People who fish from kayaks, paddle boards and small dinghies stop for an hour at a time over rock, weed or firm sand. They need a folding grapnel anchor that hooks such ground and then stows beside bare legs and a soft hull. It is opened and folded afloat, with wet gloves, so nothing may come loose and no tool may be needed. Open, it must stay open when it is knocked or dragged. Folded, it must stay folded with no point exposed.

The line is 6 to 8 mm rope, and the pull may come on a single point. Snags are common, so a second line must be able to draw the anchor out backwards. That line ends in a shackle with an 8 mm pin and 16 mm between its cheeks. The anchor works in salt water and sand, is rinsed now and then, and is stored damp. It is sold for light duty, without class approval.

The maker is a boat-hardware firm with its own presses, drills, lathes and assembly benches. It buys from forges, sheet-metal and welding shops, plastics moulders, wire formers, platers, galvanizers, and foundries for iron, bronze, aluminium and stainless steel.

| Need | Target or limit |
|---|---|
| Volume | 20,000 a year |
| Factory cost | €8 at most |
| Mass | 1.3 to 1.8 kg |
| Overall length | 330 mm at most |
| Folded, passes through a bag mouth of | 85 mm diameter |
| Open span, as a circle through the points | 240 mm at least |
| Pull in line with the rope, on one point | 500 N, no lasting bend |
| Knock on one point in the closing direction | 200 N, stays open |
| Opening and locking, gloved | 15 s at most |
| Points when folded | covered by 5 mm at least |
| Life | five seasons of weekend use |

# The design

**What one hooked point does to the rest**

The span and the bag mouth pull against each other, so I begin with the flukes. Three would be cheaper than four. An anchor lying on two of its points holds them 60° from straight down with three flukes and 45° with four. With points about 136 mm from the axis, that is a reach of 68 mm below the shank against 96 mm. I take four.

Each fluke pivots 23 mm from the axis and is 125 mm long from pivot to tip. It opens to 69° from the shank, which gives a span of 274 mm. Stopping at 55° would give about 242 mm, with almost nothing left for casting scatter.

The worst case is 500 N on one tip, along the line from eye to tip. That line lies 37° off the shank, so 298 N acts sideways and about 400 N along the shank. The lever about the pivot is 123 mm, so the fluke must resist 500 × 0.123 = 62 Nm. In the other direction, a 200 N knock gives 200 × 0.125 = 25 Nm.

**One lock for four flukes, at both ends**

A pin in each fluke is a loose part. A sprung detent 12.5 mm from the pivot would have to hold 25 / 0.0125 = 2 kN and still work full of sand. A screwed collar on the shank could hold all four, but a quarter turn on a 2 mm pitch moves it only 0.5 mm, and its thread would clog.

I choose a plain sliding collar with two keyways that pass nubs on the shank. It drops behind shoulders on the open flukes, or over the folded points, and a twist puts its level top under the nubs. From the keyways, 48° is enough. Two ribs give the fingers a grip and meet the nubs at both ends of the twist.

Two lips, 1.5 mm high, stand on the top. They pass 0.4 mm under the lower nubs while the collar is fully down. Once it lifts, they bar the way back to the keyways. A closing fluke pushes the collar's skirt sideways against the opposite lug, so the nubs are not the main support.

**Stacking the length**

The pivots are 47.5 mm above the lower end, so the folded tips reach 172 mm. The collar must rise until its rim is clear of them, at 181.5 mm. It is 32.5 mm high over its ribs, and a wide lug on the back of the shank stops it with the ribs at 219 mm. The eye starts to swell at 224 mm and ends at 300 mm. Every millimetre of fluke therefore adds a millimetre of anchor.

The eye settles how the anchor goes together. Its throat is about 14 mm, rounded to R8 and flared to both sides for the rope, and the eye is 32 mm wide. The collar's bore is 18 mm. An eye that could pass that bore would have about 2 mm of iron on each side of the hole. A flat one could pass the keyways, but at 6.5 mm thick it would be hard on the rope. So the collar goes on from below, and the crown that carries the flukes is a separate piece fitted after it.

**Iron, and how much of it**

The cost aim rules out stainless steel. If investment castings cost even €6 a kilogram, 1.5 kg would take €9 before any assembly. Welded steel needs many cuts and joints for the spoons, forks and nubs. At 20,000 a year, patterns for green-sand casting pay for themselves and give these shapes directly. Grey iron is cheaper still, but brittle at the thin forks when the anchor lands on rock. I take ductile iron of 320 MPa yield, hot-dip galvanized to 80 µm.

The shank's moment at the crown's mouth is 298 N × 233.5 mm = 70 Nm. A 14 mm bar would see 258 MPa there, a factor of only 1.2. I use a 16 mm bar with a 16.5 mm foot, which sees about 160 MPa. The foot grips the crown's socket over 23 mm, with 0.01 to 0.04 mm of interference. Taking the moment as a linear pressure, 6M/(dL²) gives 48 MPa. A 5 mm cross rivet, swollen to fill its 5.2 mm hole, secures the joint.

Each fluke is a spoon 32 mm wide and a little over 5 mm thick along its middle. Its root is a fork with two 4 mm cheeks over a lug. A heel runs past the pivot and bears on the hub about 16 mm below it, so the heel force is 62 / 0.016 = 3.9 kN and the rivet carries about 4.2 kN. A heel no deeper than the neck would have a lever of about 10 mm and push with 6 kN. In double shear the 8 mm pivot rivet sees 4,200 / 100 = 42 MPa. Bending across the fork governs, with 2,100 × 4.35 / 50 = 183 MPa.

The notch for the collar has to lie on the side of the cheeks that is pulled. The plain bending stress there is about 60 Nm / 560 mm³ = 107 MPa. The corner, the rivet hole and uneven sharing raise it, so the corner is R2.5 and the heel is kept deep beneath it.

**What the moulds ask for**

The shank is cast lying flat and parted through its axis. Its nubs, the panel for the size mark and the eye's hole all lie along the pull, so it needs no core. Its foot is turned, and the press seat is masked in the zinc bath.

The crown is cast upright. Its lug holes are drilled in a jig, and its socket is reamed after galvanizing. The collar is cast rim down, with one core for cup, bore and keyways. The flukes are cast on their sides, with one core for spoon and slot, and both cheeks are drilled in one pass. Draft is 1.5° on most faces.

Pivot holes are 8.5 mm in the cheeks and 8.7 mm in the lugs, which leaves room for zinc and sand. Rivets are bought, cold headed from soft steel wire and zinc coated. There are no springs, seals or screws.

**Putting it together**

The collar slides on from the foot. The crown is pressed on with the collar resting on its lugs, until a 0.4 mm feeler is just nipped between lips and nubs. The socket is 2 mm deeper than the foot needs, so this one step takes up the scatter of three castings. The cross hole is drilled through both pieces and riveted. Then the collar is slid up the bar, and each fluke goes over its lug and is riveted with a shim in the fork, so that it stays free. The heads are dressed flush, and they and the socket's mouth are covered with zinc-rich paint.

**Check against the brief**

- Volume: met; every process suits 20,000 a year.
- Cost: not costed. Sand-cast iron, few machined faces and rivets serve it. Quotes must show €8 or less before release.
- Mass: about 1.5 kg by estimate, within 1.3 to 1.8; met, to be confirmed on the scales.
- Length: met, 300 mm of 330.
- Folded size: met, about 76 mm across the heels, for 85.
- Span: met, 274 mm against 240.
- Rope and shackle: met. The eye takes 8 mm rope; the crown's tab is 9 mm thick with a 9 mm hole.
- 500 N on one point: to be tested. The bar and lugs have margin; the rivets' bending must still be checked against yield. I estimate a local peak of 310 MPa in the cheeks, against a yield of 320. This is the weakest place. Thicker cheeks must give it margin.
- 200 N knock: to be tested. The collar should carry the 2 kN, but only friction stops it from turning back while it lies fully down.
- Staying folded: to be tested. With the cup down on the points, the lips clear the nubs, so here too only friction stops a turn. If either lock slips, the collar needs a detent.
- No tool, nothing loose: met. Fingers work the lock, and eye and crown trap the collar.
- 15 seconds: to be tested. It takes a twist, a lift, a swing, a drop and a twist.
- Covered points: not shown. It is 7 mm with the cup as high as the nubs allow, but 2.1 mm of scatter leaves about 5, the limit, before pivot play. The cup needs a wider mouth, to sit lower on the flukes, and the upper nubs must come down with it.
- Five seasons: to be tested. The press seat, its socket and the cross hole are bare iron, sealed only by the fit, the rivet and paint. The dressed rivet heads also rely on paint. If rust creeps in, the joint needs sealant.

Two more weaknesses stay open. A locked fluke rattles through 3 to 6°, and about 10° with the collar at the top of its float. A closer notch must cut this. In the folded lock the lips have 2.5 mm to pass the upper nubs, against an estimated 2.1 mm of casting scatter, so every anchor is tried in both locks before packing.

design.py (build123d, millimetres) builds the pieces and their assembly, and ends with product, the parts list, where each made piece names the folder of its shop programs. Its other words: bodies: what moves as one, the first standing still; joins: how the copies of a body hold; joints: a tree, each at 0 in the pose drawn; after: joints that move first; holds_by: the pair that keeps a setting, or hand, or load; stops: copies that meet at the end of a range; order: each copy with the way it comes from, and how far; show: about six seconds of the product at work; stands: false if it is held, hung or bolted down; carries: the load of its use; yearly: how many are made in a year; spec: the ratings, loads, sizes and flows of such a product; turn: leaves its place by turning; tolerances: datums, sizes and fits that matter, by piece.

FILE: design.py
"""Folding grapnel anchor, 1.5 kg, in hot-dip galvanized ductile iron. Drawn open and locked."""
from math import cos, radians, sqrt, tan

from build123d import *


# All castings: ductile iron of 320 MPa yield (EN-GJS-500-7)
DRAFT, EDGE_R = 1.5, 1
SLOPE = tan(radians(DRAFT))

# Crown; all heights count from its lower end
FLUKES = 4
HUB_W, HUB_CORNER, HUB_R = 26, 6, 3  # the heels bear on its sides, the crown rivet on its cut corners
HUB_BOTTOM, PARTING_Z, HUB_TOP = 19, 46, 52
SOCKET_D, SOCKET_DEPTH = 16.5, 26  # reamed H7; the collar can't pass the eye, so the crown is pressed on after it
CROSS_Z, CROSS_ANGLE = 38, -45  # the crown rivet lies between the lugs
CROSS_GRIP = round(sqrt(2) * (HUB_W - HUB_CORNER) - 2 * SLOPE * (PARTING_Z - CROSS_Z), 1)
CROSS_PLANE = Plane((0, 0, CROSS_Z), z_dir=Vector(1, 0, 0).rotate(Axis.Z, CROSS_ANGLE))
TAB_W, TAB_T, TAB_R, TAB_EDGE_R = 20, 9, 9, 1.5
TAB_HOLE_D, TAB_HOLE_Z = 9, 10  # for the 8 mm pin of a shackle
PIVOT_R, PIVOT_Z = 23, 47.5
LUG_T, SEAT_R, SEAT_Z = 6.6, 19, 56.5  # the collar's rim rests on the four lugs
LUG_FOOT, LUG_CHIN, LUG_BACK = 28, 39.5, 47  # its underside on the axis and at the outer end, its top on the axis
LUG_R, LUG_FILLET, LUG_HOLE_D = 8, 0.8, 8.7
TIPS_X, TIPS_Z, TIP_R = (27.8, 33), 58, 2.8  # two tips in the fork's window; the inner ones centre the collar

# Collar; its keyways lie on x
COLLAR_D, COLLAR_H, RIM_R = 51, 26, 1
SKIRT_H, SKIRT_TAPER = 6, 15  # under the dome, it drops behind the flukes' shoulders
SKIRT_R = COLLAR_D / 2 - SKIRT_H * tan(radians(SKIRT_TAPER))
CUP = [(20, 0), (19, 11.5), (13.5, 20.5)]  # radius, height
BORE_D, KEYWAY_W, KEYWAY_SPAN = 18, 6.5, 27
LOCK_TWIST = 48  # from the keyways to where the nubs lie over the level top, behind the lips
LIP_ANGLE, LIP_H = 22, 1.5  # the lips pass under the nubs only while the collar is fully down
LIP_REACH, LIP_W, LIP_DRAFT = 14.5, 3, 10
RIB_ANGLE, RIB_T = -31, 4.4
RIB_FOOT, RIB_TOP = (21.5, 18), (16.5, 32.5)  # reach, height
TWIST = [-71, 51.8]  # from rib to rib; the second leads the nubs into the keyways
FOLDED_LIFT = 104.5  # the cup seats on the folded tips
CLEAR_LIFT = 125  # the tips swing past the rim
FULL_LIFT = 130  # the ribs meet the stop

# Shank; the eye's hole and the nubs lie on y
BAR_D, LENGTH = 16, 300
SHANK_TURN = -22.5  # of the eye against the flukes
EYE_ROWS = [  # height, half width, half thickness
    (224, BAR_D / 2, BAR_D / 2), (232, 8.3, 8.3), (241, 9.6, 9.3), (249, 11.9, 10.9), (257, 14.4, 12.8), (266, 15.9, 13.7),
    (274, 16, 13.2), (282, 14.9, 11.4), (289, 12.7, 8.8), (294.5, 9.6, 6.2), (298.3, 5.5, 3.5), (LENGTH, 1, 0.6)]
EYE_Z, EYE_D, EYE_FLARE, THROAT_R, EYE_R = 285.5, 13, 19, 8, 1.5  # for 6 to 8 mm rope
PANEL_Z, PANEL_W, PANEL_L, PANEL_R, PANEL_DEPTH = 216.5, 10.5, 33, 3, 0.8
NUB_W, NUB_L, NUB_END, NUB_REACH, NUB_RADII = 5, 9, 5, 12, (1.3, 2.3)
OPEN_GAP = 0.4  # over the lips; set with a feeler as the crown is pressed on, which takes up the castings' scatter
FOLDED_GAP = 2.5  # over the lips; room for the scatter of the flukes
NUBS_Z = [SEAT_Z + COLLAR_H + LIP_H + lift for lift in (OPEN_GAP, FOLDED_LIFT + FOLDED_GAP)]  # undersides
STOP_W = 13  # on the back and wider than a keyway, it keeps the collar from jamming on the eye's taper
STOP_Z = SEAT_Z + RIB_TOP[1] + FULL_LIFT
FOOT_D, FOOT_CHAMFER = SOCKET_D + 0.035, 1  # press fit
FOOT_Z = HUB_TOP - SOCKET_DEPTH + 2  # clear of the socket's floor
FOOT_TOP, BAR_Z = 74, 76  # the foot is thicker than the bar, and runs out into it with no shoulder

# Fluke; x runs from the pivot to the tip, z toward the shank
RISE, FOLD = 21, 70.8
ROOT_W, ROOT_TOP, ROOT_BACK, ROOT_ROUND = 16, 11, -8.5, 0.15
ROOT_H = ROOT_TOP - ROOT_BACK
SLOT_W, SLOT_END, SLOT_R = 8, 18.5, 2
NOTCH_GAP, NOTCH_R = 0.5, 2.5  # takes the collar's skirt; a closing fluke pushes it sideways, not against the nubs
HEEL_BACK, HEEL_X = -14, 0  # the heel is deeper than the root, for a longer lever on the hub and strength under the notch
TOE_H, TOE_R = 5, 1  # only the toe bears
KNUCKLE_R, KNUCKLE_RELIEF = 7.5, 2  # the rest of the heel stays clear of the hub
BLADE_ROWS = [  # x, half width, rim, back, share of the section that is rounded
    (20, ROOT_W / 2, ROOT_TOP, ROOT_BACK, ROOT_ROUND), (24, 8, 10.8, -7.9, 0.2), (29, 8.2, 10.1, -6.3, 0.55),
    (36, 9.2, 8.8, -5.5, 0.9), (47, 11.8, 6.8, -6.2, 0.9), (58, 14.4, 5.1, -6.8, 0.9), (69, 15.7, 4, -7.2, 0.9),
    (81, 16, 3.5, -7.2, 0.9), (92, 15.6, 3.7, -6.6, 0.9), (102, 14.3, 4.6, -5, 0.9), (111, 11.7, 6.3, -2.1, 0.9),
    (118, 7.8, 8.4, 1.4, 0.85), (122.5, 4.2, 10.1, 4.6, 0.75),
    (125, 1.5, ROOT_TOP, 7.2, 0.7)]  # a blunt tip, so that the iron fills it
HOLLOW_H = 10
HOLLOW_ROWS = [  # x, half width and floor of the oval that sweeps out the spoon
    (25, 9, 11.2), (36, 10.6, 5.4), (47, 12.4, 2), (58, 14.7, -0.3), (69, 15.7, -1.5), (81, 16, -1.9),
    (92, 15.8, -1.3), (102, 15, 0.4), (111, 13.3, 3.3), (118, 10.8, 6.9), (123.5, 7.5, 11.1)]

# Rivets: shank, hole, countersink. Both heads are dressed flush and covered with zinc paint, so the cheeks look plain
PIVOT_RIVET = (8, 8.5, 11)  # its holes have room for the zinc
CROWN_RIVET = (5, 5.2, 8)  # its hole is drilled through hub and foot together, and it swells to fill it


def rivet_hole(plane, grip, rivet):
    """Drills through a grip that lies about the plane, and countersinks both mouths."""
    _, hole_d, sink_d = rivet
    with Locations(plane.offset(grip / 2), plane.offset(-grip / 2).reverse()):
        CounterSinkHole(hole_d / 2, sink_d / 2, 0.6 * grip, 90)


def nub(width):
    """A lug along +y, flat underneath; its round top slopes down from the bar."""
    rise = (NUB_L - NUB_END) / (NUB_REACH - BAR_D / 2)
    with BuildPart() as lug:
        for y in (0, NUB_REACH):
            draft = SLOPE * (BAR_D / 2 - y)
            with BuildSketch(Plane.XZ.offset(-y)) as section:
                with Locations((0, -draft)):
                    Rectangle(width + 2 * draft, NUB_END + rise * (NUB_REACH - y), align=(Align.CENTER, Align.MIN))
                for corners, radius in zip(section.vertices().group_by(Axis.Y), NUB_RADII):
                    fillet(corners, radius)
        loft()
        fillet(lug.edges().group_by(Axis.Y)[-1], EDGE_R)
    return lug.part


def shank_casting():
    with BuildPart() as shank:
        # Teardrop eye and bar
        for z, half_w, half_t in EYE_ROWS:
            with BuildSketch(Plane.XY.offset(z)):
                Ellipse(half_w, half_t)
        loft()
        with BuildSketch(Plane.XY.offset(BAR_Z)):
            Circle(BAR_D / 2)
        extrude(amount=EYE_ROWS[0][0] - BAR_Z)
        # Rope hole, flared to both sides and rounded at its throat and mouths
        mouth = EYE_D / 2 + BAR_D * tan(radians(EYE_FLARE))
        with BuildSketch(Plane.YZ.shift_origin((0, 0, EYE_Z))) as flare:
            Polygon((BAR_D, 0), (BAR_D, -mouth), (0, -EYE_D / 2), (-BAR_D, -mouth), (-BAR_D, 0), align=None)
            fillet(flare.vertices().sort_by_distance((0, 0, 0))[0], THROAT_R)
        revolve(axis=Axis((0, 0, EYE_Z), (0, 1, 0)), mode=Mode.SUBTRACT)
        fillet([edge for edge in shank.edges(Select.NEW) if edge.geom_type == GeomType.BSPLINE], EYE_R)
        # Sunk panel for the size mark
        with BuildPart(mode=Mode.SUBTRACT):
            with BuildSketch(Plane.XZ):
                with Locations((0, PANEL_Z)):
                    RectangleRounded(PANEL_W, PANEL_L, PANEL_R)
            extrude(amount=BAR_D)
            Cylinder(BAR_D / 2 - PANEL_DEPTH, 2 * LENGTH, mode=Mode.SUBTRACT)
        # Locking nubs, front and back, and the collar's top stop
        with Locations(*[Pos(0, 0, z) * Rot(0, 0, side) for z in NUBS_Z for side in (0, 180)]):
            add(nub(NUB_W))
        with Locations((0, 0, STOP_Z)):
            add(nub(STOP_W))
    return shank.part


def make_shank():
    foot_r = FOOT_D / 2
    with BuildPart() as shank:
        add(shank_casting())
        # Turned foot, with the hole for the crown rivet
        with BuildSketch(Plane.XZ) as foot:
            Polygon((0, FOOT_Z), (foot_r, FOOT_Z), (foot_r, FOOT_TOP), (BAR_D / 2, BAR_Z), (0, BAR_Z), align=None)
            chamfer(foot.vertices().sort_by_distance((foot_r, FOOT_Z, 0))[0], FOOT_CHAMFER)
        revolve()
        with Locations(Rot(0, 0, -SHANK_TURN) * CROSS_PLANE.location):
            Hole(CROWN_RIVET[1] / 2, BAR_D)
    return shank.part


def crown_casting():
    parting = Plane.XY.offset(PARTING_Z)
    # Hinge lug with the collar's seat and two tips
    nest, reach = TIPS_X[0] - TIP_R, TIPS_X[1] + TIP_R
    with BuildPart() as lug:
        with BuildSketch(Plane.XZ) as side:
            Polygon((0, LUG_FOOT), (reach + EDGE_R / 2, LUG_CHIN), (reach, TIPS_Z), (nest, TIPS_Z),
                    (nest - SLOPE * TIP_R, SEAT_Z), (SEAT_R, SEAT_Z), (0, LUG_BACK), align=None)
            fillet(side.vertices().sort_by(Axis.X)[-1], LUG_R)
            with Locations(*[(x, TIPS_Z) for x in TIPS_X]):
                Circle(TIP_R)
        extrude(amount=LUG_T, both=True)
        with BuildSketch(parting):
            Rectangle(4 * reach, LUG_T)
        extrude(amount=PARTING_Z - HUB_BOTTOM, both=True, taper=DRAFT, mode=Mode.INTERSECT)
    # Tab for a recovery line
    with BuildPart() as tab:
        with BuildSketch(Plane.XY.offset(HUB_BOTTOM + HUB_R)):
            Rectangle(TAB_T, TAB_W)
        extrude(amount=-HUB_BOTTOM - HUB_R, taper=DRAFT)
        fillet(tab.edges().filter_by(Axis.X).group_by(Axis.Z)[0], TAB_R)
        fillet([edge for edge in tab.edges() if edge.center().Z < HUB_BOTTOM - 1 and abs(edge.center().X) > 1], TAB_EDGE_R)
    with BuildPart() as crown:
        # Eight-sided hub
        with BuildSketch(parting) as hub:
            Rectangle(HUB_W, HUB_W)
            chamfer(hub.vertices(), HUB_CORNER)
        for z in (HUB_BOTTOM, HUB_TOP):
            extrude(hub.sketch, amount=z - PARTING_Z, taper=DRAFT)
        fillet(crown.edges().group_by(Axis.Z)[0], HUB_R)
        fillet(crown.edges().group_by(Axis.Z)[-1], EDGE_R)
        with PolarLocations(0, FLUKES):
            add(lug.part)
        fillet(crown.edges(Select.NEW), LUG_FILLET)
        add(tab.part)
    return crown.part


def make_crown():
    with BuildPart() as crown:
        add(crown_casting())
        with Locations((0, 0, HUB_TOP)):
            Hole(SOCKET_D / 2, SOCKET_DEPTH)
        rivet_hole(CROSS_PLANE, CROSS_GRIP, CROWN_RIVET)
        with PolarLocations(PIVOT_R, FLUKES):
            with Locations(Pos(0, 0, PIVOT_Z) * Rot(90, 0, 0)):
                Hole(LUG_HOLE_D / 2, LUG_T)
        with Locations(Pos(0, 0, TAB_HOLE_Z) * Rot(0, 90, 0)):
            Hole(TAB_HOLE_D / 2, TAB_T)
    return crown.part


def blade_section(half_w, rim, back, rounded):
    """Round edges and a rounded back; face and back draft away from the middle."""
    side = back + rounded * (rim - EDGE_R - back)
    keel = half_w * (1 - rounded)
    with BuildSketch() as section:
        with BuildLine():
            Line((0, rim + SLOPE * (half_w - EDGE_R)), (half_w - EDGE_R, rim))
            Bezier((half_w - EDGE_R, rim), (half_w, rim - SLOPE * EDGE_R), (half_w, rim - EDGE_R))
            Line((half_w, rim - EDGE_R), (half_w, side))
            Bezier((half_w, side), (half_w, back + SLOPE * half_w), (keel, back + SLOPE * keel))
            Line((keel, back + SLOPE * keel), (0, back))
            mirror(about=Plane.YZ)
        make_face()
    return section.sketch


def fluke_body():
    """The fluke's outside, without spoon and slot."""
    seat = PIVOT_R - HUB_W / 2 + SLOPE * (PARTING_Z - PIVOT_Z + SLOT_W / 2)  # from the pivot to the hub's face
    slant = radians(RISE + DRAFT)
    top, bottom = ROOT_TOP + EDGE_R, HEEL_BACK - EDGE_R / 2
    toe = [(z * tan(slant) - seat / cos(slant), z) for z in (HEEL_BACK + TOE_H, bottom)]
    # Shoulder, floor and knuckle of the notch, laid out as the open fluke stands
    wall, floor = sqrt((SKIRT_R + NOTCH_GAP)**2 - (SLOT_W / 2)**2) - PIVOT_R, SEAT_Z - NOTCH_GAP - PIVOT_Z
    notch = [Vector(x, z).rotate(Axis.Z, -RISE) for x, z in (
        (wall + COLLAR_D / 2 - SKIRT_R, floor + SKIRT_H), (wall, floor), (KNUCKLE_RELIEF - seat, floor))]
    neck_x = BLADE_ROWS[0][0]
    with BuildPart() as fluke:
        # Blade
        for x, *row in BLADE_ROWS:
            with BuildSketch(Plane.YZ.offset(x)):
                add(blade_section(*row))
        loft()
        # Root; the toe of its slanted heel lies against the hub when the fluke is open
        with BuildPart():
            for x, back in ((neck_x, ROOT_BACK), (HEEL_X, HEEL_BACK), (-ROOT_H, HEEL_BACK)):
                with BuildSketch(Plane.YZ.offset(x)):
                    add(blade_section(ROOT_W / 2, ROOT_TOP, back, ROOT_ROUND))
            loft(ruled=True)
            with BuildSketch(Plane.XZ) as side:
                Polygon(*notch, *toe, (2 * neck_x, bottom), (2 * neck_x, top), align=None)
                for corner, radius in ((notch[1], NOTCH_R), (notch[2], KNUCKLE_R), (toe[1], TOE_R)):
                    fillet(side.vertices().sort_by_distance(corner)[0], radius)
            extrude(amount=0.6 * ROOT_W, both=True, taper=DRAFT, mode=Mode.INTERSECT)
    return fluke.part


def spoon_hollow():
    with BuildPart() as hollow:
        for x, half_w, floor in HOLLOW_ROWS:
            with BuildSketch(Plane.YZ.offset(x)):
                with Locations((0, floor + HOLLOW_H)):
                    Ellipse(half_w, HOLLOW_H)
        loft()
    return hollow.part


def fork_slot():
    with BuildPart() as slot:
        with BuildSketch():
            with Locations((SLOT_END, 0)):
                RectangleRounded(SLOT_END + 1.5 * ROOT_H, SLOT_W, SLOT_R, align=(Align.MAX, Align.CENTER))
        extrude(amount=ROOT_H, both=True)
    return slot.part


def make_fluke():
    with BuildPart() as fluke:
        add(fluke_body())
        add([spoon_hollow(), fork_slot()], mode=Mode.SUBTRACT)
        rivet_hole(Plane.XZ, ROOT_W, PIVOT_RIVET)
    return fluke.part


def collar_body():
    """The collar's outside, without cup and bore."""
    radius = COLLAR_D / 2
    widest, land = (radius, SKIRT_H), (sqrt(radius**2 - (COLLAR_H - SKIRT_H)**2), COLLAR_H)
    with BuildPart() as collar:
        # Dome with a level top, on a tapered skirt
        with BuildSketch(Plane.XZ) as dome:
            with BuildLine():
                RadiusArc(land, widest, radius)
                Polyline(land, (0, COLLAR_H), (0, 0), (SKIRT_R, 0), widest)
            make_face()
            fillet(dome.vertices().sort_by_distance((SKIRT_R, 0))[0], RIM_R)
        revolve()
        # Two ribs, each on one side of a keyway
        with BuildPart() as ribs:
            for reach, height in (RIB_FOOT, RIB_TOP):
                with BuildSketch(Plane.XY.offset(height)):
                    SlotOverall(2 * reach, RIB_T + 2 * SLOPE * (COLLAR_H - height), rotation=RIB_ANGLE)
            loft()
            fillet(ribs.edges().group_by(Axis.Z)[-1], RIM_R)
        # Two low lips, on the other side
        with BuildSketch(Plane.XY.offset(COLLAR_H)):
            SlotOverall(2 * LIP_REACH, LIP_W, rotation=LIP_ANGLE)
        extrude(amount=LIP_H, taper=LIP_DRAFT)
    return collar.part


def collar_hollow():
    """The cup with its rounded mouth, and the bore with its keyways."""
    ceiling, mouth = CUP[-1][1], CUP[0][0] + 1.5 * RIM_R
    with BuildPart() as hollow:
        with BuildSketch(Plane.XZ) as cup:
            with BuildLine():
                ThreePointArc(*CUP)
                Polyline(CUP[-1], (0, ceiling), (0, -RIM_R), (mouth, -RIM_R), (mouth, 0), CUP[0])
            make_face()
            fillet(cup.vertices().sort_by_distance((*CUP[0], 0))[0], RIM_R)
        revolve()
        play = SLOPE * (COLLAR_H - ceiling / 2)
        with BuildSketch(Plane.XY.offset(ceiling / 2)):
            Circle(BORE_D / 2 + play)
            RectangleRounded(KEYWAY_SPAN + 2 * play, KEYWAY_W + 2 * play, EDGE_R + play)
        extrude(amount=COLLAR_H, taper=DRAFT)
    return hollow.part


def make_collar():
    with BuildPart() as collar:
        add(collar_body())
        add(collar_hollow(), mode=Mode.SUBTRACT)
    return collar.part


def make_rivet(grip, d, sink_d):
    head = [(d / 2, (grip - sink_d + d) / 2), (sink_d / 2, grip / 2), (0, grip / 2)]
    with BuildPart() as rivet:
        with BuildSketch(Plane.XZ):
            Polygon(*[(r, -z) for r, z in reversed(head)], *head, align=None)
        revolve()
    return rivet.part


def make_pivot_rivet():
    return make_rivet(ROOT_W, PIVOT_RIVET[0], PIVOT_RIVET[2])


def make_crown_rivet():
    return make_rivet(CROSS_GRIP, CROWN_RIVET[1], CROWN_RIVET[2])


if __name__ == "__main__":
    fluke, pivot_rivet = make_fluke(), make_pivot_rivet()
    hinges = [place * Pos(0, 0, PIVOT_Z) for place in PolarLocations(PIVOT_R, FLUKES)]
    assembly = Compound(children=[
        Rot(0, 0, SHANK_TURN) * make_shank(),  # Shank-1
        Location() * make_crown(),  # Crown-1
        CROSS_PLANE.location * make_crown_rivet(),  # Crown rivet-1
        Pos(0, 0, SEAT_Z) * Rot(0, 0, SHANK_TURN + 90 - LOCK_TWIST) * make_collar(),  # Collar-1
        *[hinge * Rot(0, -RISE, 0) * fluke for hinge in hinges],  # Fluke
        *[hinge * Rot(90, 0, 0) * pivot_rivet for hinge in hinges],  # Pivot rivet
    ])

TIP = Vector(PIVOT_R, 0, PIVOT_Z) + Vector(BLADE_ROWS[-1][0], 0, ROOT_TOP).rotate(Axis.Y, -RISE)
PULL = {"newtons": 500, "way": (TIP - Vector(0, 0, EYE_Z)).normalized()}  # hooked by one tip, in line with the rope
NUMBERS = range(1, FLUKES + 1)
OUTWARD = {n: Vector(1, 0, 0).rotate(Axis.Z, 360 / FLUKES * (n - 1)) for n in NUMBERS}
ACROSS = {n: way.cross(Vector(0, 0, 1)) for n, way in OUTWARD.items()}
UNLOCKED = {"collar.turn": LOCK_TWIST, "collar.slide": CLEAR_LIFT}
IRON = {"material": "ductile iron", "finish": "zinc steel"}  # the zinc lies on iron
STEEL = {"material": "cold-heading steel C10C", "finish": "zinc steel", "set": True}

product = {
    "name": "Folding grapnel anchor",
    "yearly": 20000,
    "pieces": {
        "Shank": {"folder": "shank", **IRON},
        "Crown": {"folder": "crown", **IRON},
        "Collar": {"folder": "collar", **IRON},
        "Fluke": {"folder": "fluke", **IRON},
        "Pivot rivet": {"folder": "pivot_rivet", **STEEL},
        "Crown rivet": {"folder": "crown_rivet", **STEEL},
    },
    "bodies": {
        "shank": ["Shank-1", "Crown-1", "Crown rivet-1"],
        "collar": ["Collar-1"],
        **{f"fluke {n}": [f"Fluke-{n}", f"Pivot rivet-{n}"] for n in NUMBERS},
    },
    "joins": [["Shank-1", "Crown-1", "press"], ["Crown rivet-1", "Crown-1", "stake"],
              *[[f"Pivot rivet-{n}", f"Fluke-{n}", "stake"] for n in NUMBERS]],
    "joints": [
        {"name": "collar", "type": "turn-slide", "on": "shank", "moves": "collar", "at": [0, 0, SEAT_Z], "axis": [0, 0, 1],
         "range": {"slide": [0, FULL_LIFT], "turn": TWIST}, "after": {"collar.turn": LOCK_TWIST},
         "holds_by": "hand"},  # while it is lifted; let go, it falls to the lugs or the folded tips, and is twisted under the nubs
        *[{"name": f"fold {n}", "type": "hinge", "on": "shank", "moves": f"fluke {n}",
           "at": OUTWARD[n] * PIVOT_R + Vector(0, 0, PIVOT_Z), "axis": ACROSS[n], "range": [0, FOLD], "after": UNLOCKED} for n in NUMBERS],
    ],
    "stops": [
        *[{"joint": "collar.turn", "at": end, "between": ["Collar-1", "Shank-1"]} for end in TWIST],
        {"joint": "collar.slide", "at": 0, "between": ["Collar-1", "Crown-1"]},
        {"joint": "collar.slide", "at": FULL_LIFT, "between": ["Collar-1", "Shank-1"]},
        *[{"joint": f"fold {n}", "at": 0, "between": [f"Fluke-{n}", "Crown-1"]} for n in NUMBERS],
        *[{"joint": f"fold {n}", "at": FOLD, "between": [f"Fluke-{n}", "Shank-1"]} for n in NUMBERS],
    ],
    "order": [
        {"put": ["Shank-1"]},
        {"put": ["Collar-1"], "from": [0, 0, -1], "travel": 50},  # it is slid up the bar until the rivets are set
        {"put": ["Crown-1"], "from": [0, 0, -1], "travel": 30},
        {"put": ["Crown rivet-1"], "from": CROSS_PLANE.z_dir, "travel": 40},
        *[step for n in NUMBERS for step in (
            {"put": [f"Fluke-{n}"], "from": OUTWARD[n], "travel": 35},
            {"put": [f"Pivot rivet-{n}"], "from": ACROSS[n], "travel": 25})],
    ],
    "show": [
        {"move": {"collar.turn": LOCK_TWIST}, "seconds": 0.5},
        {"move": {"collar.slide": CLEAR_LIFT}, "seconds": 0.8},
        {"move": {f"fold {n}": FOLD for n in NUMBERS}, "seconds": 1},
        {"move": {"collar.slide": FOLDED_LIFT}, "seconds": 0.4},
        {"move": {"collar.turn": 0}, "seconds": 0.5},
        {"move": {"collar.turn": LOCK_TWIST}, "seconds": 0.5},
        {"move": {"collar.slide": CLEAR_LIFT}, "seconds": 0.4},
        {"move": {f"fold {n}": 0 for n in NUMBERS}, "seconds": 1},
        {"move": {"collar.slide": 0}, "seconds": 0.8},
        {"move": {"collar.turn": 0}, "seconds": 0.5},
    ],
    "stands": False,  # it hangs on its line
    "tolerances": {"Shank": {"features": [{"at": [FOOT_D / 2, 0, PARTING_Z], "size": "js7"}]},
                   "Crown": {"features": [{"at": [0, 0, PARTING_Z], "size": "H7"}]},
                   "together": [["Shank", "Crown"]]},
    "carries": [{"on": ["Fluke-1"], **PULL}],
    "spec": {"size": [275, 275, LENGTH], "grams": 1500, "use": "outdoor, wet, salt water", "loads": [{"on": "Fluke-1", "at": TIP, **PULL}]},
}
